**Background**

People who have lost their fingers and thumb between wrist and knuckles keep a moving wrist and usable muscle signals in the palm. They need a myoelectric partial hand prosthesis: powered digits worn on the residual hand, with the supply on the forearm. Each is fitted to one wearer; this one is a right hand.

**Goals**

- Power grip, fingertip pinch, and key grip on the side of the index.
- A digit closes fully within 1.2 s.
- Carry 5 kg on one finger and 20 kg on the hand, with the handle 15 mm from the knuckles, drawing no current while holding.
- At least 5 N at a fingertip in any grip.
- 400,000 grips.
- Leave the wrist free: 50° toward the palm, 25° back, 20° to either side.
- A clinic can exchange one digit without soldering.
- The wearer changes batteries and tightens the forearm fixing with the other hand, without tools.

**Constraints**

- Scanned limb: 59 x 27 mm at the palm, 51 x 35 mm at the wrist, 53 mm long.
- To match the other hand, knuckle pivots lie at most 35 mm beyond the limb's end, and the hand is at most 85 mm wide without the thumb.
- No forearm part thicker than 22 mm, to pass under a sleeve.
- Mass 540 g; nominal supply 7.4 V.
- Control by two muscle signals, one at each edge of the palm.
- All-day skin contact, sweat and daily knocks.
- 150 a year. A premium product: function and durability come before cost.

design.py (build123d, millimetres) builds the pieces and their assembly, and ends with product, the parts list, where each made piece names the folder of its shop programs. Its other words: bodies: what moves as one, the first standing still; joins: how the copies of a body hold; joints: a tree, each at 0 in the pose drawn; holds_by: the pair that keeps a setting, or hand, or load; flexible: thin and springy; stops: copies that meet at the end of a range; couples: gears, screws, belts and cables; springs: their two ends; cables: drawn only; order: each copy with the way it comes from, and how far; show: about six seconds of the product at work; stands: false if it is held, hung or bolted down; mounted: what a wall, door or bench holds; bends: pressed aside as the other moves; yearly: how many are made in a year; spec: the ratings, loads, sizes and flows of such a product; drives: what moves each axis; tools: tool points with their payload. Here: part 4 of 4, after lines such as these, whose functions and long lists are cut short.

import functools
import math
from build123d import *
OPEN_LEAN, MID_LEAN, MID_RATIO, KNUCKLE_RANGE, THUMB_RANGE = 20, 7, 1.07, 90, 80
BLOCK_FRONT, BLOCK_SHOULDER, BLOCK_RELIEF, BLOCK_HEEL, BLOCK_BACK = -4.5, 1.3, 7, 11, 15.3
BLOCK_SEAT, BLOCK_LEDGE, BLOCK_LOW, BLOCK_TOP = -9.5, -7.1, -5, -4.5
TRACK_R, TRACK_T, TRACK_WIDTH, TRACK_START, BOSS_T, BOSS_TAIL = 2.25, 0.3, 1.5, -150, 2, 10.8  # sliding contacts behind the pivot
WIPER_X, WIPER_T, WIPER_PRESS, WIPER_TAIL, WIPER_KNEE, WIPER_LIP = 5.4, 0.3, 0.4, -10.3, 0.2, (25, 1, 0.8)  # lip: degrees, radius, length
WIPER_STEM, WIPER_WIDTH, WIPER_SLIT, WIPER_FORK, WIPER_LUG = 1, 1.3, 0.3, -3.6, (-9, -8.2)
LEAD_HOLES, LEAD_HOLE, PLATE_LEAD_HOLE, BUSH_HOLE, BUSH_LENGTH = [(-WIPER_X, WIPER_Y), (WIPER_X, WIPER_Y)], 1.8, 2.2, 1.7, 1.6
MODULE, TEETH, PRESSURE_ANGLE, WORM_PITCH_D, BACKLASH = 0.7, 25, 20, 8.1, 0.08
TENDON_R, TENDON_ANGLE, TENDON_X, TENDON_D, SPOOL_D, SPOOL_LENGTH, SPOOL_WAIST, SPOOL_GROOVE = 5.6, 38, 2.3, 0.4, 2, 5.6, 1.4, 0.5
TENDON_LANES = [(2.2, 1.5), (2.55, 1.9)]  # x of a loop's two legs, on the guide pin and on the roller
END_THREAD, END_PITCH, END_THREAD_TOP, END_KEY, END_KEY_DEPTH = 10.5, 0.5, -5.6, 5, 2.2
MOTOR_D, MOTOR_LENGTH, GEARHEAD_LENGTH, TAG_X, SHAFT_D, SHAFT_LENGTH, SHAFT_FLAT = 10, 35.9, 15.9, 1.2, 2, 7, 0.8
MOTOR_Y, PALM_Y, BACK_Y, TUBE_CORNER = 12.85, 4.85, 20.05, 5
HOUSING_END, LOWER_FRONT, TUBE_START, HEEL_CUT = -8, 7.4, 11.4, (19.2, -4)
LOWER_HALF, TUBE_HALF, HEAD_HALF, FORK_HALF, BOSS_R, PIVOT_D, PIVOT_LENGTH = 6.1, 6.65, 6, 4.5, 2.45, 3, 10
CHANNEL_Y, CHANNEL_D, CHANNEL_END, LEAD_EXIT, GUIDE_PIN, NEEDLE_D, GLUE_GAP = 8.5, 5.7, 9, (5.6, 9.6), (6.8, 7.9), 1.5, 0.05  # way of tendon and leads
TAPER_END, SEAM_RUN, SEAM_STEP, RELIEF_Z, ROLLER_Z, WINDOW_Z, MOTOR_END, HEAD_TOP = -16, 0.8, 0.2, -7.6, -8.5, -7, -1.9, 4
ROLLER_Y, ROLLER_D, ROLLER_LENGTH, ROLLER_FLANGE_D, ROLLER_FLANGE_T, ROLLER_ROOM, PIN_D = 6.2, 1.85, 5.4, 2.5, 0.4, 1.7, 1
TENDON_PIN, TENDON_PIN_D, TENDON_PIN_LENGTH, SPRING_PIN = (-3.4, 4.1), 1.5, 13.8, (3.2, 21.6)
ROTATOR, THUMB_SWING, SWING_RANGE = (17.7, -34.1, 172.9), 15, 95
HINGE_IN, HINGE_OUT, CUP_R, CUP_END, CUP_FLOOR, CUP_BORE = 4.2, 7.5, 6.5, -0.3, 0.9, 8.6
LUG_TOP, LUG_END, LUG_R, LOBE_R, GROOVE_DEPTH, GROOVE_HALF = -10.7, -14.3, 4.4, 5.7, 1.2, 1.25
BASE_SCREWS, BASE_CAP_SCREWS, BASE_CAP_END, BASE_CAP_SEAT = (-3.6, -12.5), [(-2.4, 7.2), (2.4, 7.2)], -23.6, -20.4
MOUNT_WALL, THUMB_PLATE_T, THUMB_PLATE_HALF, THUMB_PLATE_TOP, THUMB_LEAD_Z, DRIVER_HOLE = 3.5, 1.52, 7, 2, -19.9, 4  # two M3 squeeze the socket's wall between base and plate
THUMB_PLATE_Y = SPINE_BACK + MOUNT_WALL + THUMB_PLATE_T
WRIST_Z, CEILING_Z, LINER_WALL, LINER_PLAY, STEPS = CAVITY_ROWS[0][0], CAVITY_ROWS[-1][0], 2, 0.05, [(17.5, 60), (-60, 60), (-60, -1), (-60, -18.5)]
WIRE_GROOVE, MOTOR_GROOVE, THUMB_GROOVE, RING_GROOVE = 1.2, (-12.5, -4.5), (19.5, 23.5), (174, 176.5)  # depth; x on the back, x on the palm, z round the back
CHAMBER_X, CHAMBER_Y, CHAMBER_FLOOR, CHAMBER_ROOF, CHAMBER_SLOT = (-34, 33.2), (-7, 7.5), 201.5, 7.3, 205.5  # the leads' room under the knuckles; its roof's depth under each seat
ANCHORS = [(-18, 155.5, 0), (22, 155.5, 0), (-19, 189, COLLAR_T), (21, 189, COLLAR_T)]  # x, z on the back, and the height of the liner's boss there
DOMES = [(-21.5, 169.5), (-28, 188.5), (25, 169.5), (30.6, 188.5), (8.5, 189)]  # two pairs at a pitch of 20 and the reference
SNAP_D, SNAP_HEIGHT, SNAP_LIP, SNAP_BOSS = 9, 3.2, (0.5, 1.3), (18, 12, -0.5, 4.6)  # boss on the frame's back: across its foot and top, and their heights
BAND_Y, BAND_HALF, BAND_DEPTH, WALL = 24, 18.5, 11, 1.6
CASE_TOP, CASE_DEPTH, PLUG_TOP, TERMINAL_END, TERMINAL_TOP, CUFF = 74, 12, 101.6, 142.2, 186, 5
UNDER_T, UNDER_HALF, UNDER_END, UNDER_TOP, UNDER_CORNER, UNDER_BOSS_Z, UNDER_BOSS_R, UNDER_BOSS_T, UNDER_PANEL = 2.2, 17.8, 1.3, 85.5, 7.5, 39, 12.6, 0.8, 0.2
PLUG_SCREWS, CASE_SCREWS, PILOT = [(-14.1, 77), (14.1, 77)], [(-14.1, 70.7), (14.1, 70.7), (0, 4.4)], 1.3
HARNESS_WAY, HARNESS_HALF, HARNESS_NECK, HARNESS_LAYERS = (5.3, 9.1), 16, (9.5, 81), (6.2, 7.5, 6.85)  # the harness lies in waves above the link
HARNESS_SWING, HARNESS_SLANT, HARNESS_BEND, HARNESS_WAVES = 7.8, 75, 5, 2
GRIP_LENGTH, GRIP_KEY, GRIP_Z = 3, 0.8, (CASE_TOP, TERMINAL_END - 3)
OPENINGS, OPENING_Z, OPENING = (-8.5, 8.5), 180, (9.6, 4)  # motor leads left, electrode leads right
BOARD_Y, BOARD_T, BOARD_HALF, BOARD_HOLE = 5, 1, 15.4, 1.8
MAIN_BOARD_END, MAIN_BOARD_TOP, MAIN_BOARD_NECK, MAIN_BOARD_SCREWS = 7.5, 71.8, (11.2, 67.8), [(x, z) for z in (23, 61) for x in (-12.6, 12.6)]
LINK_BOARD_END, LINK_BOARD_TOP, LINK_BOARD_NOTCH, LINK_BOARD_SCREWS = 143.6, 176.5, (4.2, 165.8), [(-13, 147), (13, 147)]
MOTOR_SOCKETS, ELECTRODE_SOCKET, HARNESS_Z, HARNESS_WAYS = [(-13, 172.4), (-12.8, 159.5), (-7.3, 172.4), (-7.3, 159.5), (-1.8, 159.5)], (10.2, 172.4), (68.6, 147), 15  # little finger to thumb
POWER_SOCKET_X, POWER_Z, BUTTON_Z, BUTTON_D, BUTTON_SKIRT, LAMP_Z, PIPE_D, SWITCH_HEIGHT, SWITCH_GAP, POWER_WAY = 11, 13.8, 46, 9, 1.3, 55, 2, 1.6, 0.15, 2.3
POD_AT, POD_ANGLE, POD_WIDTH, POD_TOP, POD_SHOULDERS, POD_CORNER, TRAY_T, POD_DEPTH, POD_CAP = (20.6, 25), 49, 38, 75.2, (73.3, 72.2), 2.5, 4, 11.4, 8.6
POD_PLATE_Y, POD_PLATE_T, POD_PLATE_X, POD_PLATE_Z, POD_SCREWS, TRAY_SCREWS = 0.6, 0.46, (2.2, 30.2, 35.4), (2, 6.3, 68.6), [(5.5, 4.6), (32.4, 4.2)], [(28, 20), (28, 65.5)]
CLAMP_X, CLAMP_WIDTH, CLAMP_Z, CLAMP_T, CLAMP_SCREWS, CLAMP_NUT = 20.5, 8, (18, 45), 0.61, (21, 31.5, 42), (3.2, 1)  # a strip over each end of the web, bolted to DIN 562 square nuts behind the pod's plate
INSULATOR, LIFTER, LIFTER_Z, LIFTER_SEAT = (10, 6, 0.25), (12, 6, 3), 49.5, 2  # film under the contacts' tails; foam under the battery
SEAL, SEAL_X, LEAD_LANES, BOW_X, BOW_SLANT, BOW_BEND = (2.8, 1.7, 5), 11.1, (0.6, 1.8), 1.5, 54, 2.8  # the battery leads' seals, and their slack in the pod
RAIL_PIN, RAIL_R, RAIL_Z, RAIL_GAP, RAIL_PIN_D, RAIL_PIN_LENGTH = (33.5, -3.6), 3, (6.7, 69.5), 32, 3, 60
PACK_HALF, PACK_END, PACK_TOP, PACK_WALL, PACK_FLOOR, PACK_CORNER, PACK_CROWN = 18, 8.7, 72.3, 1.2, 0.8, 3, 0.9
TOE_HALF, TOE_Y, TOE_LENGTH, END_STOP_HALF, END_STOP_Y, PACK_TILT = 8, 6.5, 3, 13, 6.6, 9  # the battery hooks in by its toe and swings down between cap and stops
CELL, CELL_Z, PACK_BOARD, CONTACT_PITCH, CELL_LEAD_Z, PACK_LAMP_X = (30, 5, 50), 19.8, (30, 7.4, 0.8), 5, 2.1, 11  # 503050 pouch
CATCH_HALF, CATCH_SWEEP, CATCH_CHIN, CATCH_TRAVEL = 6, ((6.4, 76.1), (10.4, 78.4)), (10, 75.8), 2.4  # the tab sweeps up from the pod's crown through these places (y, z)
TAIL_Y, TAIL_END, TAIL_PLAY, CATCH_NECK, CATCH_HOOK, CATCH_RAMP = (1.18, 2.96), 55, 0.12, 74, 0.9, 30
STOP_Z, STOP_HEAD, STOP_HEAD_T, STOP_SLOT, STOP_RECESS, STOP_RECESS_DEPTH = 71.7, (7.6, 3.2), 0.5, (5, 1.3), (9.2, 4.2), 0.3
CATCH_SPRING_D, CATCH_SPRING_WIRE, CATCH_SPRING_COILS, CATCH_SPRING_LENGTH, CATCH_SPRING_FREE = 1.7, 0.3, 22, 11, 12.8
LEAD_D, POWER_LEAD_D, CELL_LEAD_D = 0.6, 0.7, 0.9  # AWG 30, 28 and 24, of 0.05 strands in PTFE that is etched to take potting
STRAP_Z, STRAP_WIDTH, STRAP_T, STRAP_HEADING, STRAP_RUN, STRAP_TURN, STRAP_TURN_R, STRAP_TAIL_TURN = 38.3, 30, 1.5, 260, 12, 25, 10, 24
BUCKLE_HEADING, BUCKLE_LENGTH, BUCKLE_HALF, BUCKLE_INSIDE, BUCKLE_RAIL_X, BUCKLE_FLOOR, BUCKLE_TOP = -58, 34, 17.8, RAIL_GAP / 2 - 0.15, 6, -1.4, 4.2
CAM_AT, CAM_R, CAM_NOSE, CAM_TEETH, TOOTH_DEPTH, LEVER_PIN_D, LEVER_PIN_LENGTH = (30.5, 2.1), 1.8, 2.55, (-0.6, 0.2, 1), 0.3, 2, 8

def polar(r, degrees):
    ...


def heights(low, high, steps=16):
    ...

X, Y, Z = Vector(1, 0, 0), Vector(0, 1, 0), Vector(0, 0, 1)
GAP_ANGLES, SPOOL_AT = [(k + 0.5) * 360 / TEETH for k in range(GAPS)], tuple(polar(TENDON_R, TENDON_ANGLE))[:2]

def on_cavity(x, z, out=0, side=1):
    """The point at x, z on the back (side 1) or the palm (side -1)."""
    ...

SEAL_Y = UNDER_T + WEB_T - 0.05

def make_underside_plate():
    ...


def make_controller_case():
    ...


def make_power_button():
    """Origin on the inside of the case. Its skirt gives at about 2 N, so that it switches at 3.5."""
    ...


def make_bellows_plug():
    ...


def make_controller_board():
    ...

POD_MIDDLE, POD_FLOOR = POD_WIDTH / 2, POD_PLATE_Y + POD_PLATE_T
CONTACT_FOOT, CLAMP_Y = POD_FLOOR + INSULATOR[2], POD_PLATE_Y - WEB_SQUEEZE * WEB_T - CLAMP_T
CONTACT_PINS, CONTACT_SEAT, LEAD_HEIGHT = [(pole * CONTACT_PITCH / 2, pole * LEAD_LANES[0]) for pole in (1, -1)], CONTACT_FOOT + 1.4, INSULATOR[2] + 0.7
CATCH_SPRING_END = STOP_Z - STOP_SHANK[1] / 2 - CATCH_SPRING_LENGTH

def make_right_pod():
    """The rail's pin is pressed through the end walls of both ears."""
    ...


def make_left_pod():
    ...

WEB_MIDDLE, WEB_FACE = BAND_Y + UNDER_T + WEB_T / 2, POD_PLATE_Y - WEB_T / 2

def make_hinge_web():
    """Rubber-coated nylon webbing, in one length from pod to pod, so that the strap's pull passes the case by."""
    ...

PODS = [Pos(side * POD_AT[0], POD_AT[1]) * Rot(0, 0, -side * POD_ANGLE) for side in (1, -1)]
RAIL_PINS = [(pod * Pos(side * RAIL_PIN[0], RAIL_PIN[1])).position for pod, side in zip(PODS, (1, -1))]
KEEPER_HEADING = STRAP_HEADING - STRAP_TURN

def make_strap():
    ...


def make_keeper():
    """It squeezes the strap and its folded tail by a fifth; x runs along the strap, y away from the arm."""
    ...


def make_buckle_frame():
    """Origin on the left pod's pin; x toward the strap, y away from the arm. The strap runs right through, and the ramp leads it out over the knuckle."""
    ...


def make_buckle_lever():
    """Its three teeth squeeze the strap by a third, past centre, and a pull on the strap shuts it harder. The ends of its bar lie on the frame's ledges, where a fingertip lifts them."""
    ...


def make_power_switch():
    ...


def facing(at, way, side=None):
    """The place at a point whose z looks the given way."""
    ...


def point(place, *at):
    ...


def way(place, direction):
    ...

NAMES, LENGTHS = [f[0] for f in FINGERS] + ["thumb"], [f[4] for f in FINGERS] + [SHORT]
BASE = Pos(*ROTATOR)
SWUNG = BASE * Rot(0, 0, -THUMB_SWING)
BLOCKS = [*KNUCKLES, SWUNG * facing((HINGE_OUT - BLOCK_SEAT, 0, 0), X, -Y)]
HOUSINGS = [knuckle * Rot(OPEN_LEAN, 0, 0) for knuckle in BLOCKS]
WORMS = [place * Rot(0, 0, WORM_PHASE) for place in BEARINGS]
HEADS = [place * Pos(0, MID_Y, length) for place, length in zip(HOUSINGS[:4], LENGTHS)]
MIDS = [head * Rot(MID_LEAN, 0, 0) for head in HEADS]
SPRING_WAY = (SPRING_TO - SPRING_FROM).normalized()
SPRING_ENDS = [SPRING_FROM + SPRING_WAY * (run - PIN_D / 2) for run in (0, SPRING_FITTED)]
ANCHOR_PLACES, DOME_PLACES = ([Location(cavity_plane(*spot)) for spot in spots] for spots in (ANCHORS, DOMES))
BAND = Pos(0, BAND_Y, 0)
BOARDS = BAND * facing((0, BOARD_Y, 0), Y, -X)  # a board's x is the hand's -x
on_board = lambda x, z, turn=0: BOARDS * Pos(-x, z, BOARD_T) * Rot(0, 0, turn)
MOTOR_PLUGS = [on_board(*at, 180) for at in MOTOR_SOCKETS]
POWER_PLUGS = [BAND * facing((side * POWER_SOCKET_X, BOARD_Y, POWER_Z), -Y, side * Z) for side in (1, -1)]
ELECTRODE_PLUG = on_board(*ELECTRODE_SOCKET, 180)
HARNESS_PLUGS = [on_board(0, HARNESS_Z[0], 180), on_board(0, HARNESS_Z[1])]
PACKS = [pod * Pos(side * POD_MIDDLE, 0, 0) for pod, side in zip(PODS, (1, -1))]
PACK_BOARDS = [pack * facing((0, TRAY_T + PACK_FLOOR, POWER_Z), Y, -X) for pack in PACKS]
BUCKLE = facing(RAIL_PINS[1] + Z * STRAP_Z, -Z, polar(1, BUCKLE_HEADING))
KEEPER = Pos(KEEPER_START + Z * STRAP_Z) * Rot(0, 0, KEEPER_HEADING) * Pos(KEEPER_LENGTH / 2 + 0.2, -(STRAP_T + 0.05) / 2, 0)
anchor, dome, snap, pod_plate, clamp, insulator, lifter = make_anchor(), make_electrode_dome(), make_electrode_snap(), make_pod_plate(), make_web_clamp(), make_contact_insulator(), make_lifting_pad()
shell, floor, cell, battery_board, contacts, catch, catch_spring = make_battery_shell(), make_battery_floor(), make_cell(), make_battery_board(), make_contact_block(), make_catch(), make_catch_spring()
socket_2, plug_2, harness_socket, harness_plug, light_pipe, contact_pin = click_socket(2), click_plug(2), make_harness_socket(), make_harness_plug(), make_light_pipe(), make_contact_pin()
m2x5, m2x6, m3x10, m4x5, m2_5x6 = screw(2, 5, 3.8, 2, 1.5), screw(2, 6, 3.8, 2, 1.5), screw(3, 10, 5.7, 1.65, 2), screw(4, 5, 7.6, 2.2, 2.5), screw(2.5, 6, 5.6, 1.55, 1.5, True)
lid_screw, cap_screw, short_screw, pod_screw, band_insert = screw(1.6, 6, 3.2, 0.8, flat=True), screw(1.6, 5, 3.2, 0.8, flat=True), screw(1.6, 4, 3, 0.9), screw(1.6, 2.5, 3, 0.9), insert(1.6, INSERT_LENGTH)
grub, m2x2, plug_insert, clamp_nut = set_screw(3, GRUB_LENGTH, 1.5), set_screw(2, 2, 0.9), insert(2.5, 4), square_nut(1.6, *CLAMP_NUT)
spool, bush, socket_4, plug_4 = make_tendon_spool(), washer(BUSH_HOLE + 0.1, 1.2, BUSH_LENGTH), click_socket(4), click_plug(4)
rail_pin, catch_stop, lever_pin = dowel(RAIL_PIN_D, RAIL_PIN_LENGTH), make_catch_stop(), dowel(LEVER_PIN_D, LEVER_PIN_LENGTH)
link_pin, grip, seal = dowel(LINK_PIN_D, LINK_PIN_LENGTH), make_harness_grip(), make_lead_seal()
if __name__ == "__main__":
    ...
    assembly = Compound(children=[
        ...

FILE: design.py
        BAND * make_bellows_plug(),  # Bellows plug-1
        *[BAND * facing((x, UNDER_T, z), -Y) * plug_insert for x, z in PLUG_SCREWS],  # Plug insert
        *[BAND * facing((x, 0, z), -Y) * m2_5x6 for x, z in PLUG_SCREWS],  # Plug screw
        BAND * make_underside_plate(),  # Underside plate-1
        *[BAND * facing((x, 0, z), -Y) * cap_screw for x, z in CASE_SCREWS],  # Case screw
        *[BAND * facing((x, y, z), -Y) * band_insert for spots, y in ((CASE_SCREWS, UNDER_T), (MAIN_BOARD_SCREWS, BOARD_Y + BOARD_T)) for x, z in spots],  # Case insert
        BAND * make_controller_case(),  # Controller case-1
        BOARDS * make_controller_board(),  # Controller board-1
        *[BAND * facing((x, BOARD_Y, z), -Y) * short_screw for x, z in MAIN_BOARD_SCREWS],  # Controller board screw
        *[place * socket_4 for place in POWER_PLUGS],  # Power socket
        *[place * plug_4 for place in POWER_PLUGS],  # Power plug
        on_board(0, BUTTON_Z) * make_power_switch(),  # Power switch-1
        BAND * facing((0, CASE_DEPTH - WALL, BUTTON_Z), Y) * make_power_button(),  # Power button-1
        BAND * facing((0, CASE_DEPTH, LAMP_Z), Y) * light_pipe,  # Light pipe-1
        *[pack * facing((PACK_LAMP_X, POD_DEPTH, POWER_Z), Y) * light_pipe for pack in PACKS],  # Light pipe
        Pos(0, WEB_MIDDLE, 0) * make_hinge_web(),  # Hinge web-1
        *[pod * Pos(side * CLAMP_X, CLAMP_Y, 0) * clamp for pod, side in zip(PODS, (1, -1))],  # Web clamp
        *[pod * facing((side * CLAMP_X, CLAMP_Y, z), -Y) * short_screw for pod, side in zip(PODS, (1, -1)) for z in CLAMP_SCREWS],  # Clamp screw
        *[pod * facing((side * CLAMP_X, POD_FLOOR, z), Y, X) * clamp_nut for pod, side in zip(PODS, (1, -1)) for z in CLAMP_SCREWS],  # Clamp nut
        PODS[0] * make_right_pod(),  # Right pod-1
        PODS[1] * make_left_pod(),  # Left pod-1
        *[pod * Pos(0, POD_PLATE_Y + POD_PLATE_T / 2, 0) * Rot(0, 0, turn) * pod_plate for pod, turn in zip(PODS, (0, 180))],  # Pod plate
        *[pod * facing((side * x, POD_PLATE_Y, z), -Y) * pod_screw for pod, side in zip(PODS, (1, -1)) for x, z in POD_SCREWS + TRAY_SCREWS],  # Pod screw
        *[pod * facing((side * x, POD_FLOOR, z), -Y) * band_insert for pod, side in zip(PODS, (1, -1)) for x, z in POD_SCREWS + TRAY_SCREWS],  # Pod insert
        *[pack * Pos(0, LIFTER_SEAT, LIFTER_Z) * lifter for pack in PACKS],  # Lifting pad
        *[pack * Pos(0, POD_FLOOR, POWER_Z) * insulator for pack in PACKS],  # Contact insulator
        *[pack * Pos(0, 0, POWER_Z) * contacts for pack in PACKS],  # Contact block
        *[pack * facing((x, 0, POWER_Z + z), Y) * contact_pin for pack in PACKS for x, z in CONTACT_PINS],  # Contact pin
        *[pod * Pos(side * (SEAL_X + SEAL[0] / 2), POD_FLOOR, POWER_Z) * seal for pod, side in zip(PODS, (1, -1))],  # Lead seal
        *[BAND * Pos(side * (BAND_HALF - SEAL[0] / 2), SEAL_Y, POWER_Z) * seal for side in (1, -1)],  # Lead seal
        *[pack * catch for pack in PACKS],  # Catch
        *[pack * Pos(0, sum(TAIL_Y) / 2, CATCH_SPRING_END) * catch_spring for pack in PACKS],  # Catch spring
        *[pack * Pos(0, STOP_RECESS_DEPTH, STOP_Z) * catch_stop for pack in PACKS],  # Catch stop
        *[pack * shell for pack in PACKS],  # Battery shell
        *[pack * floor for pack in PACKS],  # Battery floor
        *[pack * Pos(0, TRAY_T + PACK_FLOOR, CELL_Z) * cell for pack in PACKS],  # Cell
        *[place * battery_board for place in PACK_BOARDS],  # Battery board
        *[Pos(pin + Z * (sum(RAIL_Z) - RAIL_PIN_LENGTH) / 2) * rail_pin for pin in RAIL_PINS],  # Rail pin
        Pos(0, 0, STRAP_Z) * make_strap(),  # Strap-1
        KEEPER * make_keeper(),  # Keeper-1
        BUCKLE * make_buckle_frame(),  # Buckle frame-1
        BUCKLE * make_buckle_lever(),  # Buckle lever-1
        *[BUCKLE * facing((*CAM_AT, side * BUCKLE_HALF), -side * Z) * lever_pin for side in (1, -1)],  # Lever pin
    ])


# ================================================================ Cables

CARRIERS = ["hand"] * 4 + ["thumb rotator"]


def on(body, place, *corners):
    return [(body, point(place, *corner)) for corner in corners]


def cable(d, finish, corners, bend=0):
    """A cable through corners (body, point), each rounded to a little over three diameters, or to a wider bend."""
    legs = [b[1] - a[1] for a, b in zip(corners, corners[1:])]
    wanted = [0, *(max(3.3 * d, bend) * math.tan(math.radians(a.get_angle(b)) / 2) for a, b in zip(legs, legs[1:])), 0]
    share = [min(1, 0.98 * leg.length / max(a + b, 1e-6)) for leg, a, b in zip(legs, wanted, wanted[1:])]
    through = [(*corners[0], legs[0])]
    for k, (body, corner) in enumerate(corners[1:-1], 1):
        cut = max(wanted[k] * min(share[k - 1], share[k]), 0.05)
        through += [(body, corner - legs[k - 1].normalized() * cut, legs[k - 1]), (body, corner + legs[k].normalized() * cut, legs[k])]
    through.append((*corners[-1], legs[-1]))
    return {"d": d, "finish": finish, "through": [[body, [round(v, 3) for v in at], [round(v, 3) for v in heading.normalized()]] for body, at, heading in through]}


def tendon(k, side, leg):
    """One leg of an endless loop of braided polyethylene, from the spool, behind guide pin and roller, to the mid segment's pin. A finger has two loops, good for 900 N together.
    They are spliced, stretched and heat-set on a jig to within 0.1, so that they are just taut when the heel stands on its stop; there is no knot."""
    spool, (at_guide, at_roller), over, back = Vector(SPOOL_AT), (side * x for x in TENDON_LANES[leg]), TENDON_D / 2 + 0.03, 2 * leg - 1
    guides = (at_guide, GUIDE_PIN[0] + NEEDLE_D / 2 + over, GUIDE_PIN[1] - 0.2), (at_roller, ROLLER_Y + ROLLER_D / 2 + over, LENGTHS[k] + ROLLER_Z + 0.1)
    start, end = (side * TENDON_X, spool.X + back * SPOOL_WAIST / 2, spool.Y), (at_roller, TENDON_PIN[0] + back * TENDON_PIN_D / 2, TENDON_PIN[1])
    return cable(TENDON_D, "black plastic", on("hand", BLOCKS[k], start) + on(NAMES[k], HOUSINGS[k], *guides) + on(NAMES[k] + " mid", MIDS[k], end))


def in_groove(x, z, side=1):
    return "hand", on_cavity(x, z, WIRE_GROOVE / 2, side)


def to_plug(x, plug, pin):
    """Through the terminal's opening at x, over the nearer plugs, and down to a pin of a plug on the bellows board."""
    y, mouth = BAND_Y + BOARD_Y + BOARD_T + 2.4, point(plug, pin, -2.6, 0.9)
    if mouth.Z > LINK_BOARD_NOTCH[1]:
        return [in_groove(x, OPENING_Z), *on("hand", Location(), (mouth.X, mouth.Y, OPENING_Z), mouth)]
    return [in_groove(x, OPENING_Z), *on("hand", Location(), (x, y, OPENING_Z), (x, y, mouth.Z + 13), (mouth.X, y, mouth.Z + 4), (mouth.X, mouth.Y, mouth.Z + 1), mouth)]


def motor_lead(k, side):
    """Inside the digit, from the motor's tag to the tail of its contact track. It never bends in use."""
    end = LENGTHS[k] + MOTOR_END + 0.5
    inside = [(side * TAG_X, MOTOR_Y - 0.1, end), (side * 0.45, 7.05, end), (side * 0.45, 7.48, end - 4), (side * 0.45, 7.48, 15.5 if k < 4 else TUBE_START), (side * 0.7, *LEAD_EXIT), (side * (FORK_HALF + BOSS_T / 2), *LEAD_EXIT)]
    return cable(LEAD_D, "black plastic", on(NAMES[k], HOUSINGS[k], *inside))

def knuckle_lead(k, side):
    """From a wiper's tail to the terminal, laid in the frame's grooves before the liner goes in. Its bare crimp then clicks into the plug."""
    (wiper_x, wiper_y), top, slot = LEAD_HOLES[1], CEILING_Z + 0.9, 3 - k if k < 4 else 4
    x = OPENINGS[0] + (2 * slot + (side > 0) - 4.5) * 0.72
    if k < 4:
        corners = on("hand", BLOCKS[k], (side * wiper_x, wiper_y, WIPER_TAIL), (side * wiper_x, wiper_y, top - BLOCKS[k].position.Z))
    else:
        groove, under_cap, inside, lane = BLOCK_SEAT - GROOVE_DEPTH / 2, BLOCK_FRONT - 0.8, THUMB_PLATE_Y + 1, sum(THUMB_GROOVE) / 2 + side * 0.4
        corners = on(CARRIERS[k], BLOCKS[k], (side * (wiper_x - WIPER_STEM / 2), wiper_y, groove), (side * 0.35, wiper_y, groove), (side * 0.35, under_cap, groove), (side * 0.33, under_cap, BLOCK_SEAT - HINGE_OUT))
        corners += on("hand", BASE, (side * 0.33, 0, THUMB_LEAD_Z), (side * 0.33, inside, THUMB_LEAD_Z), (lane - ROTATOR[0], inside, THUMB_LEAD_Z + 4), (lane - ROTATOR[0], inside, -2))
        corners += [*(in_groove(lane, z, -1) for z in (ROTATOR[2] + 3, 184, 192, 198)), *on("hand", Location(), (lane, in_groove(lane, 202, -1)[1].Y, top), (lane, CHAMBER_Y[0] + 2, top))]
    corners += on("hand", Location(), (x, CHAMBER_Y[1] - 2, top), (x, in_groove(x, 202)[1].Y, top)) + [in_groove(x, z) for z in (198, 191)]
    return cable(LEAD_D, "black plastic", corners + to_plug(x, MOTOR_PLUGS[slot], 0.6 * side))


def electrode_lead(k):
    """The two of a channel lie side by side, round the back to the amplifiers."""
    (x, z), pin = DOMES[k], ((0, 1, 4, 3, 2)[k] - 2) * 1.2
    slot, inward, above = OPENINGS[1] + pin, -math.copysign(1, x), z > RING_GROOVE[1]
    lane = sum(RING_GROOVE) / 2 + (0.4 if above else -0.4)
    rim = ("hand", point(DOME_PLACES[k], 0, math.copysign(SNAP_D / 2, (lane - z) * way(DOME_PLACES[k], Y).Z), WIRE_GROOVE / 2))
    if k == 4:
        run = [rim]
    elif above:
        run = [rim, in_groove(x + 0.9 * inward, OPENING_Z), *(in_groove(v, lane) for v in heights(x + 2 * inward, slot, 8 if x < 0 else 4))]
    else:
        run = [rim, *(in_groove(v, lane) for v in heights(x + 2.5 * inward, slot, 6 if x < 0 else 3))]
    return cable(LEAD_D, "grey plastic", run + to_plug(slot, ELECTRODE_PLUG, pin))


def waves(swings, slant, bend):
    """Corners (aside, along) of a wavy line, whose slants and round crests reach each swing in turn; it starts and ends on its middle."""
    corners, crest = [(0, 0)], 2 * bend * math.tan(math.radians(slant / 2))
    for swing in (*swings, 0):
        aside, along = corners[-1]
        along += abs(swing - aside) / math.tan(math.radians(slant))
        corners += [(swing, along), (swing, along + crest)]
    return corners[:-1]


def harness_wire(k):
    """Three layers between the two grips, in waves of radius 5 that hold 37 of slack for the link's 28."""
    low, high = (point(plug, sign * (k - (HARNESS_WAYS - 1) / 2), -4.4, 1.5) for plug, sign in zip(HARNESS_PLUGS, (1, -1)))
    y, start, end = BAND_Y + HARNESS_LAYERS[k % 3], GRIP_Z[0] + GRIP_LENGTH, GRIP_Z[1]
    corners = waves([HARNESS_SWING, -HARNESS_SWING] * HARNESS_WAVES, HARNESS_SLANT, HARNESS_BEND)
    first = (start + end - corners[-1][1]) / 2
    return cable(LEAD_D, "grey plastic", on("hand", Location(), low, (low.X, low.Y, start + 0.6), *((low.X + x, y, first + z) for x, z in corners), (high.X, high.Y, end - 0.6), high), HARNESS_BEND)


def battery_lead(k, pole, offset):
    """Two leads to each pole, from the contact pin's tail to two ways of the plug. Between their two seals they lie in a bow that holds 1.5 of slack for the pod's hinge."""
    side, x, y, z = 1 - 2 * k, pole * CONTACT_PITCH / 2, POD_FLOOR + LEAD_HEIGHT, POWER_Z + pole * offset
    tail = [(x - side * 0.3, y, z)] if offset < 1 else [(x - side * 0.1, y, z - pole * 0.9), (x - side * 1.6, y, z)]
    bow = waves([2 * BOW_BEND * (1 - math.cos(math.radians(BOW_SLANT)))], BOW_SLANT, BOW_BEND)
    first = (BOW_X + SEAL_X + bow[-1][1]) / 2
    corners = on("hand", PACKS[k], *tail) + on("hand", PODS[k], *((side * (first - along), y, z + aside) for aside, along in bow))
    mouth, heading = point(POWER_PLUGS[k], side * pole * offset, -2.6, 0.9), way(PODS[k], -side * X)
    knee = corners[-1][1] + heading * ((mouth.Y - corners[-1][1].Y) / heading.Y)
    return cable(POWER_LEAD_D, "red plastic" if pole > 0 else "black plastic", [*corners, ("hand", knee), ("hand", mouth)])


def cell_lead(k, x, finish):
    top = TRAY_T + PACK_FLOOR + PACK_BOARD[2]
    return cable(CELL_LEAD_D, finish, on("hand", PACKS[k], (x, top + 3.1, CELL_Z), (x, top + 3.1, POWER_Z + CELL_LEAD_Z), (x, top, POWER_Z + CELL_LEAD_Z)))


# ================================================================ The product

HOUSING_COPIES = ["Long housing-1", "Long housing-2", "Medium housing-1", "Short housing-1", "Thumb housing-1"]
WORM_COPIES = ["Long worm-1", "Long worm-2", "Medium worm-1", "Short worm-1", "Short worm-2"]
TIP_COPIES = ["Index tip-1", "Fingertip-1", "Fingertip-2", "Short fingertip-1", "Thumb shell-1"]
POD_COPIES, SIDES = ["Right pod-1", "Left pod-1"], ["right", "left"]


def each(k, *names):
    return [f"{name}-{k + 1}" for name in names]


def several(name, first, count):
    return [f"{name}-{first + n + 1}" for n in range(count)]


def put(copies, direction=None, travel=20, **more):
    step = {"put": [copies] if isinstance(copies, str) else copies, **more}
    return step | {"from": [round(v, 4) for v in direction], "travel": travel} if direction else step


def made(name, material, finish, **more):
    return {name: {"folder": name.lower().replace(" ", "_"), "material": material, "finish": finish, **more}}


def forming(d, length, name):
    return {"bought": f"{name} thread-forming screw for plastics {d}x{length}", "material": "stainless steel 304", "finish": "stainless steel", "threads": [{"male": True, "d": d, "pitch": -0.5, "from": [0, 0, 0], "to": [0, 0, -length]}]}


def machine_screw(length, name, finish="stainless steel", sunk=0):
    return {"bought": f"{name} machine screw M1.6x{length} with locking patch", "material": "stainless steel 304", "finish": finish, "threads": [{"male": True, "d": 1.6, "pitch": 0.35, "from": [0, 0, -sunk], "to": [0, 0, -length]}]}


def digit_steps(k):
    x, y, z = (way(HOUSINGS[k], axis) for axis in (X, Y, Z))
    name, finger = NAMES[k], k < 4
    steps = [{"group": f"{name} block", "steps": [put(each(k, "Knuckle block")), *(put(f"@{name} wiper {n}", -way(BLOCKS[k], Z), 14) for n in (1, 2))]}]
    steps[:0] = [{"group": f"{name} wiper {n + 1}", "steps": [put(each(2 * k + n, "Wiper")), put(each(2 * k + n, "Wiper bush"), -way(BLOCKS[k], Z), 5)]} for n in range(2)]
    steps += [{"group": f"{name} sector", "steps": [put(each(k, "Worm sector")), put(each(k, "Tendon spool"), x, 10)]}] * finger
    inside = [put(HOUSING_COPIES[k]), *[put(bush, side * x, 5) for bush, side in zip(several("Fork bush", 2 * k, 2), (-1, 1))], *[put(each(k, "Guide pin"), x, 15)] * finger,
              put(each(k, "Thrust bush"), -z, 16), put(WORM_COPIES[k], -z, 25), put(f"@{name} sector" if finger else each(k, "Worm sector"), path=[list(-1.5 * y), list(-25 * z)]),
              put(each(k, "Knuckle pin"), x), put(each(k, "End bearing"), -z, 10), put(each(k, "Gearmotor", "Gearmotor shaft"), z, 55), *[put(TIP_COPIES[k], z, 45)] * (not finger), put(each(k, "Motor set screw"), y, 8),
              *[put(each(2 * k + n, piece), side * x, 6) for n, side in enumerate((-1, 1)) for piece in ("Contact boss", "Contact track")]]
    if finger:
        steps += [{"group": f"{name} cap", "steps": [put(each(k, "Motor cap")), put(each(k, "Return spring"), z), put(each(k, "Cap pin"), x, 12)]}]
        inside += [put(each(k, "Roller"), -y, 10), put(each(k, "Roller pin"), x, 15), put(f"@{name} cap", z, 15), put(each(k, "Mid segment"), way(HEADS[k], SPRING_WAY), 30),
                   put(each(k, "Mid pin"), x), put(TIP_COPIES[k], way(MIDS[k], Z), 15), put(each(k, "Spring pin"), x, 15), put(each(k, "Tendon pin"), x)]
    return steps + [{"group": name, "steps": inside}]


def block_steps(k):
    z = way(BLOCKS[k], Z)
    return [put(f"@{NAMES[k]} block", z, 15), put(several("Knuckle screw", 3 * k, 3) if k < 4 else several("Thumb knuckle screw", 0, 3), z, 15)]


def mounting_steps(k):
    """A digit plugs into its block, and comes off again by one grub screw."""
    y, z = way(BLOCKS[k], Y), way(BLOCKS[k], Z)
    return [put("@" + NAMES[k], z, 40), put(each(k, "Digit grub screw"), -y, 12), put(each(k, "Fairing"), y, 35), put(several("Fairing screw", 2 * k, 2), y, 10)]


def pod_steps(k):
    y, side = way(PODS[k], Y), SIDES[k]
    return [{"group": f"{side} battery floor", "steps": [put(each(k, "Battery floor")), put(each(k, "Battery board", "Cell"), y)]},
            {"group": f"{side} battery", "steps": [put(each(k, "Battery shell")), put(each(k + 1, "Light pipe"), y, 8), put(f"@{side} battery floor", -y, 15)]},
            {"group": f"{side} catch", "steps": [put(each(k, "Catch")), put(each(k, "Catch spring"), -y, 8)]},
            {"group": f"{side} pod", "steps": [put(POD_COPIES[k]), put(several("Pod insert", 4 * k, 4), -y, 8), put(f"@{side} catch", Z, 30), put(each(k, "Catch stop"), -y, 8),
                                               put([*each(k, "Contact block"), *several("Contact pin", 2 * k, 2)], -y, 10),
                                               put(each(k, "Lead seal"), in_place="poured"), put([*each(k, "Contact insulator"), *several("Clamp nut", 3 * k, 3)], -y, 8), put(each(k, "Pod plate"), -y, 15),
                                               put(several("Pod screw", 4 * k, 4), -y, 12), put(each(k, "Lifting pad"), y, 8)]}]


def battery_step(k):
    """Toe first, tilted; then it swings down past the catch."""
    x, y, tilt = way(PODS[k], X), way(PODS[k], Y), math.radians(PACK_TILT)
    return put(f"@{SIDES[k]} battery", turn={"at": point(PACKS[k], 0, POD_DEPTH, PACK_END), "axis": -x, "angle": PACK_TILT}, path=[list((TOE_LENGTH + 0.4) * (Z * math.cos(tilt) + y * math.sin(tilt))), list(15 * y)],
               aside={each(k, "Catch")[0]: [0, 0, CATCH_TRAVEL], **{pin: list(-0.2 * y) for pin in several("Contact pin", 2 * k, 2)}})


def from_inside(place, depth=8):
    """Up through the wrist opening, then out to the socket's wall."""
    inward = -way(place, Z) * depth
    return {"path": [[round(v, 3) for v in inward], [round(v, 3) for v in (-(place.position.X + inward.X) * 0.5, -(place.position.Y + inward.Y), 0)], [0, 0, -60]]}


STAINLESS, ALLOY, BRONZE, NYLON, CASING = "stainless steel 303", "aluminium 7075-T6", "phosphor bronze", "PA6-GF30", "PC-ABS"
BLACK, BRIGHT, ANODISED = "#1b1b1c plastic", "aluminium", "#1b1b1c anodised"
GEARMOTOR = "10 x 20 coreless DC motor, 7.4 V, 25,300 rpm free, 2.8 mN m at 1 A, with 64:1 planetary gearhead"
CONTACTS = "spring-pin battery connector, 2 terminals, 5 mm pitch, 5 A"
END = {"d": END_THREAD, "pitch": END_PITCH}
END_SEAT = [END | {"male": False, "from": [0, MOTOR_Y, HOUSING_END], "to": [0, MOTOR_Y, END_THREAD_TOP + 0.8]}]
PLASTIC = {"material": "PA6", "finish": "white plastic"}

product = {
    "name": "Myoelectric partial hand prosthesis",
    "yearly": 150,
    "pieces": {
        **made("Frame", "resin", "#0c0c0d paint"), **made("Liner", "silicone", "#202022 rubber"), **made("Anchor", "stainless steel 316", "stainless steel"), **made("Electrode dome", "stainless steel 316", "stainless steel"),
        **made("Knuckle plate", "stainless steel 304", "stainless steel"), **made("Knuckle block", "aluminium 6061-T6", BRIGHT), **made("Fairing", NYLON, BLACK),
        **made("Worm sector", BRONZE, "bronze"), **made("Tendon spool", "brass C360", "brass"), **made("Wiper", BRONZE, "silver", flexible=True), **made("Wiper bush", NYLON, BLACK),
        **made("Contact track", BRONZE, "silver"), **made("Contact boss", NYLON, BLACK),
        **{name: spec for size in ("Long", "Medium", "Short", "Thumb") for name, spec in made(f"{size} housing", ALLOY, ANODISED, threads=END_SEAT).items()},
        **{name: spec for size in ("Long", "Medium", "Short") for name, spec in made(f"{size} worm", "case-hardening steel 16MnCr5", "steel").items()},
        **made("Thrust bush", BRONZE, "bronze"), **made("End bearing", BRONZE, "bronze", threads=[END | {"male": True, "from": [0, 0, HOUSING_END], "to": [0, 0, END_THREAD_TOP]}]),
        **made("Motor cap", NYLON, BLACK), **made("Roller", STAINLESS, "stainless steel"), **made("Return spring", "stainless steel 304", "stainless steel"), **made("Mid segment", NYLON, BLACK),
        **made("Fingertip", NYLON, BLACK), **made("Index tip", NYLON, "#b4b4b6 plastic", folder="fingertip"), **made("Short fingertip", NYLON, BLACK), **made("Thumb shell", NYLON, BLACK),
        **made("Thumb plate", "stainless steel 304", "stainless steel"), **made("Rotator base", STAINLESS, "stainless steel"), **made("Spigot", STAINLESS, "stainless steel"),
        **made("Clutch washer", "phenolic laminate", "#3a2a1c plastic"), **made("Hinge plate", ALLOY, BRIGHT), **made("Nut cap", "acetal (POM)", "#b9b9bb plastic"), **made("Base cap", "resin", BLACK),
        **made("Terminal", "resin", BLACK), **made("Board protector", "resin", BLACK), **made("Bellows board", "FR4", "green plastic"), **made("Bellows link", "PP", BLACK, flexible=True),
        **made("Bellows sleeve", "silicone", "#1b1b1c rubber"), **made("Bellows plug", "resin", BLACK), **made("Underside plate", "aluminium 6061-T6", BRIGHT), **made("Controller case", CASING, BLACK),
        **made("Controller board", "FR4", "green plastic"), **made("Power button", "rubber EPDM", "#55565a rubber"), **made("Hinge web", "fabric", "#0e0e0f rubber"),
        **made("Web clamp", "stainless steel 304", "#0e0e0f paint"), **made("Contact insulator", "PET", "white plastic"), **made("Lifting pad", "foam", "black rubber"),
        **made("Right pod", CASING, BLACK), **made("Left pod", CASING, BLACK), **made("Pod plate", "stainless steel 304", "stainless steel"), **made("Catch", "acetal (POM)", BLACK), **made("Catch spring", "stainless steel 304", "stainless steel"),
        **made("Catch stop", "aluminium 6061-T6", BRIGHT), **made("Battery shell", CASING, "#77787a plastic"), **made("Battery floor", "ABS", "#77787a plastic"), **made("Battery board", "FR4", "green plastic"),
        **made("Strap", "fabric", "black fabric"), **made("Keeper", "stainless steel 304", "#222226 paint"), **made("Buckle frame", "aluminium 6061-T6", ANODISED), **made("Buckle lever", "aluminium 6061-T6", ANODISED),
        "Gearmotor": {"bought": GEARMOTOR, "material": "steel", "finish": "stainless steel", "grams": 16},
        "Gearmotor shaft": {"bought": GEARMOTOR, "material": "steel", "finish": "steel", "grams": 0.3},
        "Disc spring": {"bought": "DIN 2093 disc spring washer 8x4.2x0.4, 210 N", "material": "spring steel", "finish": "steel", "flexible": True},
        "Cell": {"bought": "lithium polymer cell 503050, 3.7 V 800 mAh, 5 A, with protection circuit and thermistor", "finish": "aluminium", "grams": 16},
        "Contact block": {"bought": CONTACTS, "material": "PA6", "finish": "black plastic", "grams": 0.2},
        "Contact pin": {"bought": CONTACTS, "material": "brass", "finish": "gold"},
        "Electrode snap": {"bought": "4 mm electrode snap connector with ring spring, 9 x 3.2", "material": "brass", "finish": "nickel", "grams": 0.6},
        **{name: {"bought": "polyurethane potting compound, 80 Shore A", "material": "TPU", "finish": "black rubber"} for name in ("Harness grip", "Lead seal")},
        "Motor socket": {"bought": "Pico-EZmate header, 2 ways, 2.5 A", **PLASTIC}, "Motor plug": {"bought": "Pico-EZmate keyed plug, 2 ways, 2.5 A", **PLASTIC},
        "Power socket": {"bought": "Pico-EZmate header, 4 ways, 2.5 A each", **PLASTIC}, "Power plug": {"bought": "Pico-EZmate keyed plug, 4 ways, 2.5 A each", **PLASTIC},
        "Electrode socket": {"bought": "Pico-EZmate header, 5 ways", **PLASTIC}, "Electrode plug": {"bought": "Pico-EZmate keyed plug, 5 ways", **PLASTIC},
        "Harness socket": {"bought": "JST SH header, 15 ways, 1 A", **PLASTIC}, "Harness plug": {"bought": "JST SH keyed plug, 15 ways, 1 A", **PLASTIC},
        "Power switch": {"bought": "B3U tactile switch, 12 V 50 mA", "material": "PA6", "finish": "black plastic"},
        "Light pipe": {"bought": "light pipe 2 x 4", "material": "PC", "finish": "clear"},
        # Screws and nuts in the digits and the rotator go in with threadlocker
        **{name: {"bought": size, "finish": "stainless steel"} for name, size in {
            "Anchor screw": "ISO7380 M4x5", "Knuckle screw": "ISO4762 M2x6", "Thumb knuckle screw": "ISO4762 M2x5", "Fairing screw": "ISO4762 M2x5", "Base cap screw": "ISO4762 M2x5", "Digit grub screw": "ISO4026 M3x8",
            "Motor set screw": "ISO4026 M2x2", "Spigot set screw": "ISO4026 M2x2", "Rotator screw": "ISO7380 M3x10",
            "Terminal screw": "ISO7380 M4x8", "Plug screw": "ISO10642 M2.5x6", "Knuckle pin": "ISO2338 3x10", "Rail pin": "ISO2338 3x60", "Link pin": "ISO2338 2.5x4"}.items()},
        **{name: {"bought": f"ISO 8750 coiled spring pin {size}", "material": "stainless steel 304", "finish": "stainless steel"} for name, size in {"Roller pin": "1x10", "Spring pin": "1x10", "Cap pin": "1x8", "Lever pin": "2x8"}.items()},
        "Mid pin": {"bought": "ISO 8750 coiled spring pin 2x14, blackened", "material": "stainless steel 420", "finish": "blackened steel"},
        "Tendon pin": {"bought": "needle roller 1.5x13.8, X65Cr13 stainless, hardened to 58 HRC", "material": "stainless steel 420", "finish": "stainless steel"},
        "Guide pin": {"bought": "needle roller 1.5x8.8, hardened and blackened", "material": "bearing steel 100Cr6", "finish": "blackened steel"},
        "Fork bush": {"bought": "silicone sleeving 1.2x1.8, cut to 1.6, as a grommet", "material": "silicone", "finish": "black rubber"},
        "Rotator nut": {"bought": "DIN 546 M4 slotted round nut with locking patch", "material": "stainless steel 304", "finish": "stainless steel", "threads": [{"male": False, "d": 4, "pitch": 0.7, "from": [0, 0, 0], "to": [0, 0, 3.5]}]},
        "Terminal insert": {"bought": "INSERT M4x5"}, "Plug insert": {"bought": "INSERT M2.5x4"}, "Case insert": {"bought": "INSERT M1.6x2.5"}, "Pod insert": {"bought": "INSERT M1.6x2.5"},
        "Nut cap screw": machine_screw(5, "countersunk", sunk=0.8), "Case screw": machine_screw(5, "countersunk", sunk=0.8),
        "Pod screw": machine_screw(2.5, "low head"), "Controller board screw": machine_screw(4, "low head"), "Clamp screw": machine_screw(4, "low head", "blackened steel"),
        "Clamp nut": {"bought": "DIN 562 M1.6 thin square nut", "material": "stainless steel 304", "finish": "stainless steel", "threads": [{"male": False, "d": 1.6, "pitch": 0.35, "from": [0, 0, 0], "to": [0, 0, CLAMP_NUT[1]]}]},
        "Protector screw": forming(1.6, 6, "countersunk"), "Bellows board screw": forming(1.6, 4, "pan head"),
    },
    "bodies": {
        "hand": ["Frame-1"],
        "thumb rotator": ["Hinge plate-1", "Nut cap-1", *each(4, "Knuckle block", "Digit grub screw", "Fairing", "Worm sector"), *several("Thumb knuckle screw", 0, 3), *several("Fairing screw", 8, 2), *several("Nut cap screw", 0, 2), *several("Wiper bush", 8, 2), *several("Wiper", 8, 2)],
        **{name: [HOUSING_COPIES[k], *each(k, "Knuckle pin", "Gearmotor", "Motor set screw", "Thrust bush", "End bearing"), *(copy for piece in ("Fork bush", "Contact boss", "Contact track") for copy in several(piece, 2 * k, 2)),
                  *(each(k, "Guide pin", "Motor cap", "Cap pin", "Roller", "Roller pin", "Mid pin", "Return spring") if k < 4 else [TIP_COPIES[k]])] for k, name in enumerate(NAMES)},
        **{f"{name} worm": [WORM_COPIES[k], *each(k, "Gearmotor shaft")] for k, name in enumerate(NAMES)},
        **{f"{name} mid": [TIP_COPIES[k], *each(k, "Mid segment", "Tendon pin", "Spring pin")] for k, name in enumerate(NAMES[:4])},
        **{f"{side} catch": each(k, "Catch") for k, side in enumerate(SIDES)},
        "buckle lever": ["Buckle lever-1", "Lever pin-1", "Lever pin-2"],
    },
    "joins": [
        *[[*each(k, "Tendon spool", "Worm sector"), "press"] for k in range(4)],
        *[[*each(k, "Thrust bush"), HOUSING_COPIES[k], "press"] for k in range(5)],
        *[[*each(k, "End bearing"), HOUSING_COPIES[k], "glue"] for k in range(5)],  # threadlocker
        *[join for n in range(10) for join in ([*each(n, "Fork bush"), HOUSING_COPIES[n // 2], "press"], [*each(n, "Contact boss"), HOUSING_COPIES[n // 2], "glue"], [*each(n, "Contact track", "Contact boss"), "glue"],
                                               [*each(n, "Wiper bush"), *each(n // 2, "Knuckle block"), "glue"], [*each(n, "Wiper bush", "Wiper"), "overmould"])],
        *[[*each(k, pin), HOUSING_COPIES[k], join] for k in range(4) for pin, join in (("Guide pin", "glue"), ("Roller pin", "press"), ("Mid pin", "press"))],
        *[[*each(k, pin, seat), "press"] for k in range(4) for pin, seat in (("Mid pin", "Motor cap"), ("Cap pin", "Motor cap"), ("Spring pin", "Mid segment"))],
        *[[*each(k, "Tendon pin", "Mid segment"), "glue"] for k in range(4)],
        *[[*each(k, "Spring pin"), TIP_COPIES[k], "press"] for k in range(4)],
        *[[plate, "Frame-1", "glue"] for plate in (*several("Knuckle plate", 0, 4), *several("Electrode snap", 0, len(DOMES)), "Terminal insert-1")],
        *[join for k in range(len(DOMES)) for join in ([*each(k, "Electrode snap", "Electrode dome"), "snap"], [*each(k, "Electrode dome"), "Liner-1", "press"])],
        *[["Liner-1", anchor_copy, "overmould"] for anchor_copy in several("Anchor", 0, len(ANCHORS))],
        *[[*each(k, piece), seat, "glue"] for k, seat in enumerate(("Bellows plug-1", "Terminal-1")) for piece in ("Link pin", "Harness grip")],
        *[[*each(k, "Lead seal"), seat, "glue"] for k, seat in enumerate((*POD_COPIES, "Controller case-1", "Controller case-1"))],
        ["Bellows sleeve-1", "Bellows plug-1", "press"], ["Bellows sleeve-1", "Terminal-1", "press"],  # silicone adhesive also seals both cuffs
        *[[socket, board, "solder"] for board, sockets in (("Bellows board-1", [*several("Motor socket", 0, 5), "Electrode socket-1", "Harness socket-2"]),
                                                           ("Controller board-1", [*several("Power socket", 0, 2), "Harness socket-1", "Power switch-1"])) for socket in sockets],
        *[[*each(k, f"{kind} plug", f"{kind} socket"), join] for kind, count, join in (("Motor", 5, "snap"), ("Power", 2, "snap"), ("Electrode", 1, "snap"), ("Harness", 2, "press")) for k in range(count)],
        *[[insert_copy, "Bellows plug-1", "glue"] for insert_copy in several("Plug insert", 0, 2)],
        *[[insert_copy, seat, "press"] for seat, copies in (("Controller case-1", several("Case insert", 0, 7)), *((pod, several("Pod insert", 4 * k, 4)) for k, pod in enumerate(POD_COPIES))) for insert_copy in copies],  # set with heat
        ["Power button-1", "Controller case-1", "glue"], ["Light pipe-1", "Controller case-1", "glue"],
        *[join for k, pod in enumerate(POD_COPIES) for join in (
            ["Hinge web-1", *each(k, "Pod plate"), "glue"], [*each(k, "Lifting pad"), pod, "glue"], [*each(k, "Catch stop"), pod, "glue"], [*each(k, "Rail pin"), pod, "press"], [*each(k, "Battery floor", "Battery shell"), "glue"],
            [*each(k, "Cell", "Battery floor"), "glue"], [*each(k, "Battery board", "Battery floor"), "glue"], [*each(k + 1, "Light pipe"), *each(k, "Battery shell"), "glue"])],
        ["Keeper-1", "Strap-1", "crimp"], ["Lever pin-1", "Buckle lever-1", "press"], ["Lever pin-2", "Buckle lever-1", "press"],
    ],
    "joints": [
        {"name": "thumb rotation", "type": "hinge", "on": "hand", "moves": "thumb rotator", "at": ROTATOR, "axis": -Z, "range": [-THUMB_SWING, SWING_RANGE - THUMB_SWING], "holds_by": ["Clutch washer-1", "Hinge plate-1"]},
        *[{"name": name, "type": "hinge", "on": CARRIERS[k], "moves": name, "at": BLOCKS[k].position, "axis": way(BLOCKS[k], X), "range": [0, KNUCKLE_RANGE if k < 4 else THUMB_RANGE]} for k, name in enumerate(NAMES)],
        *[{"name": f"{name} worm", "type": "hinge", "on": name, "moves": f"{name} worm", "at": WORMS[k].position, "axis": way(WORMS[k], Z)} for k, name in enumerate(NAMES)],
        *[{"name": f"{name} mid", "type": "hinge", "on": name, "moves": f"{name} mid", "at": HEADS[k].position, "axis": way(HEADS[k], X), "range": [0, MID_RATIO * KNUCKLE_RANGE]} for k, name in enumerate(NAMES[:4])],
        *[{"name": f"{side} catch", "type": "slide", "on": "hand", "moves": f"{side} catch", "at": point(PACKS[k], 0, sum(TAIL_Y) / 2, STOP_Z), "axis": Z, "range": [0, CATCH_TRAVEL]} for k, side in enumerate(SIDES)],
        {"name": "buckle", "type": "hinge", "on": "hand", "moves": "buckle lever", "at": point(BUCKLE, *CAM_AT, 0), "axis": Z, "range": [0, 203], "holds_by": ["Buckle lever-1", "Strap-1"]},
    ],
    "stops": [
        *[{"joint": name, "at": at, "between": [HOUSING_COPIES[k], *each(k, piece)]} for k, name in enumerate(NAMES) for at, piece in ((0, "Knuckle block"), (KNUCKLE_RANGE if k < 4 else THUMB_RANGE, "Worm sector"))],
        *[{"joint": f"{name} mid", "at": 0, "between": [*each(k, "Mid segment"), HOUSING_COPIES[k]]} for k, name in enumerate(NAMES[:4])],
        *[{"joint": "thumb rotation", "at": at, "between": ["Hinge plate-1", "Rotator base-1"]} for at in (-THUMB_SWING, SWING_RANGE - THUMB_SWING)],
        *[{"joint": f"{side} catch", "at": at, "between": each(k, "Catch", "Catch stop")} for k, side in enumerate(SIDES) for at in (0, CATCH_TRAVEL)],
        {"joint": "buckle", "at": 0, "between": ["Buckle lever-1", "Buckle frame-1"]},
    ],
    "couples": [
        *[{"follows": f"{name} worm", "drive": name, "ratio": TEETH, "between": [WORM_COPIES[k], *each(k, "Worm sector")]} for k, name in enumerate(NAMES)],
        *[{"follows": f"{name} mid", "drive": name, "ratio": MID_RATIO, "cable": True} for name in NAMES[:4]],  # the mean over the stroke
    ],
    "bends": [each(n, "Wiper", "Contact track") for n in range(10)],
    "springs": [
        *[{"copy": each(k, "Return spring")[0], "from": [name, point(HEADS[k], *SPRING_ENDS[0])], "to": [f"{name} mid", point(HEADS[k], *SPRING_ENDS[1])]} for k, name in enumerate(NAMES[:4])],
        *[{"copy": each(k, "Catch spring")[0], "from": ["hand", point(PACKS[k], 0, sum(TAIL_Y) / 2, CATCH_SPRING_END + CATCH_SPRING_LENGTH)], "to": [f"{side} catch", point(PACKS[k], 0, sum(TAIL_Y) / 2, CATCH_SPRING_END)]} for k, side in enumerate(SIDES)],
    ],
    # 1.5 mN m running and 2.8 at 1 A, times 64 x 25, at 73 % for the gearhead and 30 % for the worm; 25,300 rpm running free on 7.4 V, for under a second at a time.
    "drives": [{"joint": name, "by": each(k, "Gearmotor", "Gearmotor shaft"), "rated": 0.52, "peak": 0.98, "speed": 95, "brake": True} for k, name in enumerate(NAMES)],
    # A finger carries 5 kg close to its knuckle, the four together 20 kg. The worms hold this; the motors only close on the handle, with 7 to 23 N at a fingertip.
    "tools": [{"on": HOUSING_COPIES[k], "at": point(HOUSINGS[k], 0, PALM_Y, 15), "payload_kg": 5} for k in range(4)],
    # The power button works U3, which switches Q1 and U2 by itself: it cuts the drives whatever the processor does, and the hand takes 25 uA when off.
    # Motors: each on a bridge of four MOSFETs (Q3 to Q22) with its gate driver (U4 to U8); the winding limits a stall to 1 A, and the bridge's shunt tells the processor of it. Harness pins 1 to 10, bellows board, knuckle leads, wipers, tracks, motor leads.
    # Electrodes: two pairs of domes and a reference to the bellows board, which amplifies them 1,100 times. Harness pins 11 to 15: ground, 3.3 V, open, close, ground. There are no encoders or brake coils.
    "cables": [
        *[tendon(k, side, leg) for k in range(4) for side in (-1, 1) for leg in range(2)],
        *[lead(k, side) for lead in (motor_lead, knuckle_lead) for k in range(5) for side in (-1, 1)],
        *[electrode_lead(k) for k in range(len(DOMES))],
        *[harness_wire(k) for k in range(HARNESS_WAYS)],
        *[battery_lead(k, pole, offset) for k in range(2) for pole in (1, -1) for offset in LEAD_LANES],
        *[cell_lead(k, x, finish) for k in range(2) for x, finish in ((CONTACT_PITCH / 2, "red plastic"), (-CONTACT_PITCH / 2, "black plastic"), (1.5 * CONTACT_PITCH, "yellow plastic"))],
    ],
    "order": [
        *[step for k in range(5) for step in digit_steps(k)],

        {"group": "rotator", "steps": [put("Rotator base-1"), put("Hinge plate-1", way(SWUNG, X), 20), put("Clutch washer-1", -X, 15), put("Spigot-1", -Z, 30), put("Spigot set screw-1", -X, 8), put("Disc spring-1", Z, 10),
                                       put("Rotator nut-1", Z, 10), *block_steps(4)]},
        *pod_steps(0), *pod_steps(1),
        {"group": "controller board", "steps": [put("Controller board-1"), put(["Harness socket-1", "Power switch-1"], Y, 10), put(several("Power socket", 0, 2), -Y, 10)]},
        {"group": "bellows board", "steps": [put("Bellows board-1"), put([*several("Motor socket", 0, 5), "Electrode socket-1", "Harness socket-2"], Y, 10), put("Harness plug-2", -Z, 10)]},
        {"group": "bellows", "steps": [put("Bellows plug-1"), put(several("Plug insert", 0, 2), -Y, 12), put("Bellows link-1", Z, 45), put("Link pin-1", -Y, 8), put("Bellows sleeve-1", Z, 85), put("Terminal-1", Z, 50), put("Link pin-2", Y, 12)]},
        {"group": "buckle", "steps": [put("Buckle frame-1"), put("Buckle lever-1", way(BUCKLE, Y), 12), put("Lever pin-1", -Z, 12), put("Lever pin-2", Z, 12)]},
        # Each pod brings its leads and plug; they are clicked in with dielectric grease and potted in their notch before the web covers them.
        # The harness is plugged in at the band, drawn through the bellows, and plugged into its board outside; its grips are injected into both necks, and set with the plugs home.
        {"group": "band", "steps": [put("Controller case-1"), put(several("Case insert", 0, 7), -Y, 12), put("Power button-1", -Y), put("Light pipe-1", Y, 8), put("@controller board", -Y), put(several("Controller board screw", 0, 4), -Y, 12), put("Harness plug-1", Z, 10),
                                    put("@right pod", -Y, 30), put("@left pod", -Y, 30), put(several("Power plug", 0, 2), -Y, 10), put(several("Lead seal", 2, 2), in_place="poured"), put("Hinge web-1", -Y, 40),
                                    *[put(copies, -way(pod, Y), 10) for k, pod in enumerate(PODS) for copies in (each(k, "Web clamp"), several("Clamp screw", 3 * k, 3))],
                                    put("Underside plate-1", -Y, 50), put(several("Case screw", 0, 3), -Y, 12), put("@bellows", Z, 20), put(several("Plug screw", 0, 2), -Y, 12),
                                    put("@bellows board", path=[[0, 0, 1], [0, 15, 0]]), put(several("Bellows board screw", 0, 2), Y, 12), put(several("Harness grip", 0, 2), in_place="poured")]},
        {"group": "liner", "steps": [put(several("Anchor", 0, len(ANCHORS))), put("Liner-1", in_place="poured")]},
        # All leads are laid in the open frame; the liner then covers them. It goes in folded, and opens out with its anchors in their keys.
        put("Frame-1"), put(several("Knuckle plate", 0, 4), Z, 15), put("Terminal insert-1", Y, 10), *[step for k in range(4) for step in block_steps(k)],
        put("@rotator", -Y, 20), put("Thumb plate-1", **from_inside(BASE * facing((0, THUMB_PLATE_Y, 0), -Y), 12)),
        *[put(each(n, "Rotator screw"), **from_inside(BASE * facing((0, THUMB_PLATE_Y, z), -Y), 16)) for n, z in enumerate(BASE_SCREWS)],
        *[put(each(k, "Electrode snap"), **from_inside(place)) for k, place in enumerate(DOME_PLACES)],
        put("@liner", path=[[0, -7, 0], [0, 0, -60]]), *[put(each(k, "Anchor screw"), way(place, Z), 12) for k, place in enumerate(ANCHOR_PLACES)],
        *[put(each(k, "Electrode dome"), **from_inside(place)) for k, place in enumerate(DOME_PLACES)],
        *[step for k in range(5) for step in mounting_steps(k)], put("Nut cap-1", Z, 8), put(several("Nut cap screw", 0, 2), Z, 8), put("Base cap-1", -Z, 12), put(several("Base cap screw", 0, 2), -Z, 12),
        put("@band", Y, 20), put("Terminal screw-1", Y, 15), put([*several("Motor plug", 0, 5), "Electrode plug-1"], Y, 10), put("Board protector-1", Y, 10), put(several("Protector screw", 0, 2), Y, 10),
        put("@buckle", polar(1, BUCKLE_HEADING), 15), put(several("Rail pin", 0, 2), Z, 65), put("Keeper-1", polar(1, KEEPER_HEADING + 90)), put("Strap-1", in_place="threaded"),
        battery_step(0), battery_step(1),
    ],
    "show": [
        {"move": {"thumb rotation": 64}, "seconds": 0.9},
        {"move": {"index": 51.5, "thumb": 48.5}, "seconds": 0.9},  # pinch
        {"move": {"index": 0, "thumb": 0}, "seconds": 0.7},
        {"move": {"thumb rotation": 0}, "seconds": 0.7},
        {"move": {"index": 88, "middle": 88, "ring": 88, "little": 88}, "seconds": 1.1},  # fist
        {"move": {"thumb": 76}, "seconds": 0.9},  # key grip, on the side of the index
        {"move": {"index": 0, "middle": 0, "ring": 0, "little": 0, "thumb": 0}, "seconds": 1.1},
    ],
    "stands": False,
    "mounted": ["Frame-1", "Underside plate-1"],  # worn on the residual hand and the forearm
    "spec": {"grams": 540, "volts": 7.4,
             "loads": [{"on": HOUSING_COPIES[k], "newtons": 49, "way": way(HOUSINGS[k], Y), "at": point(HOUSINGS[k], 0, PALM_Y, 15)} for k in range(4)]},
}
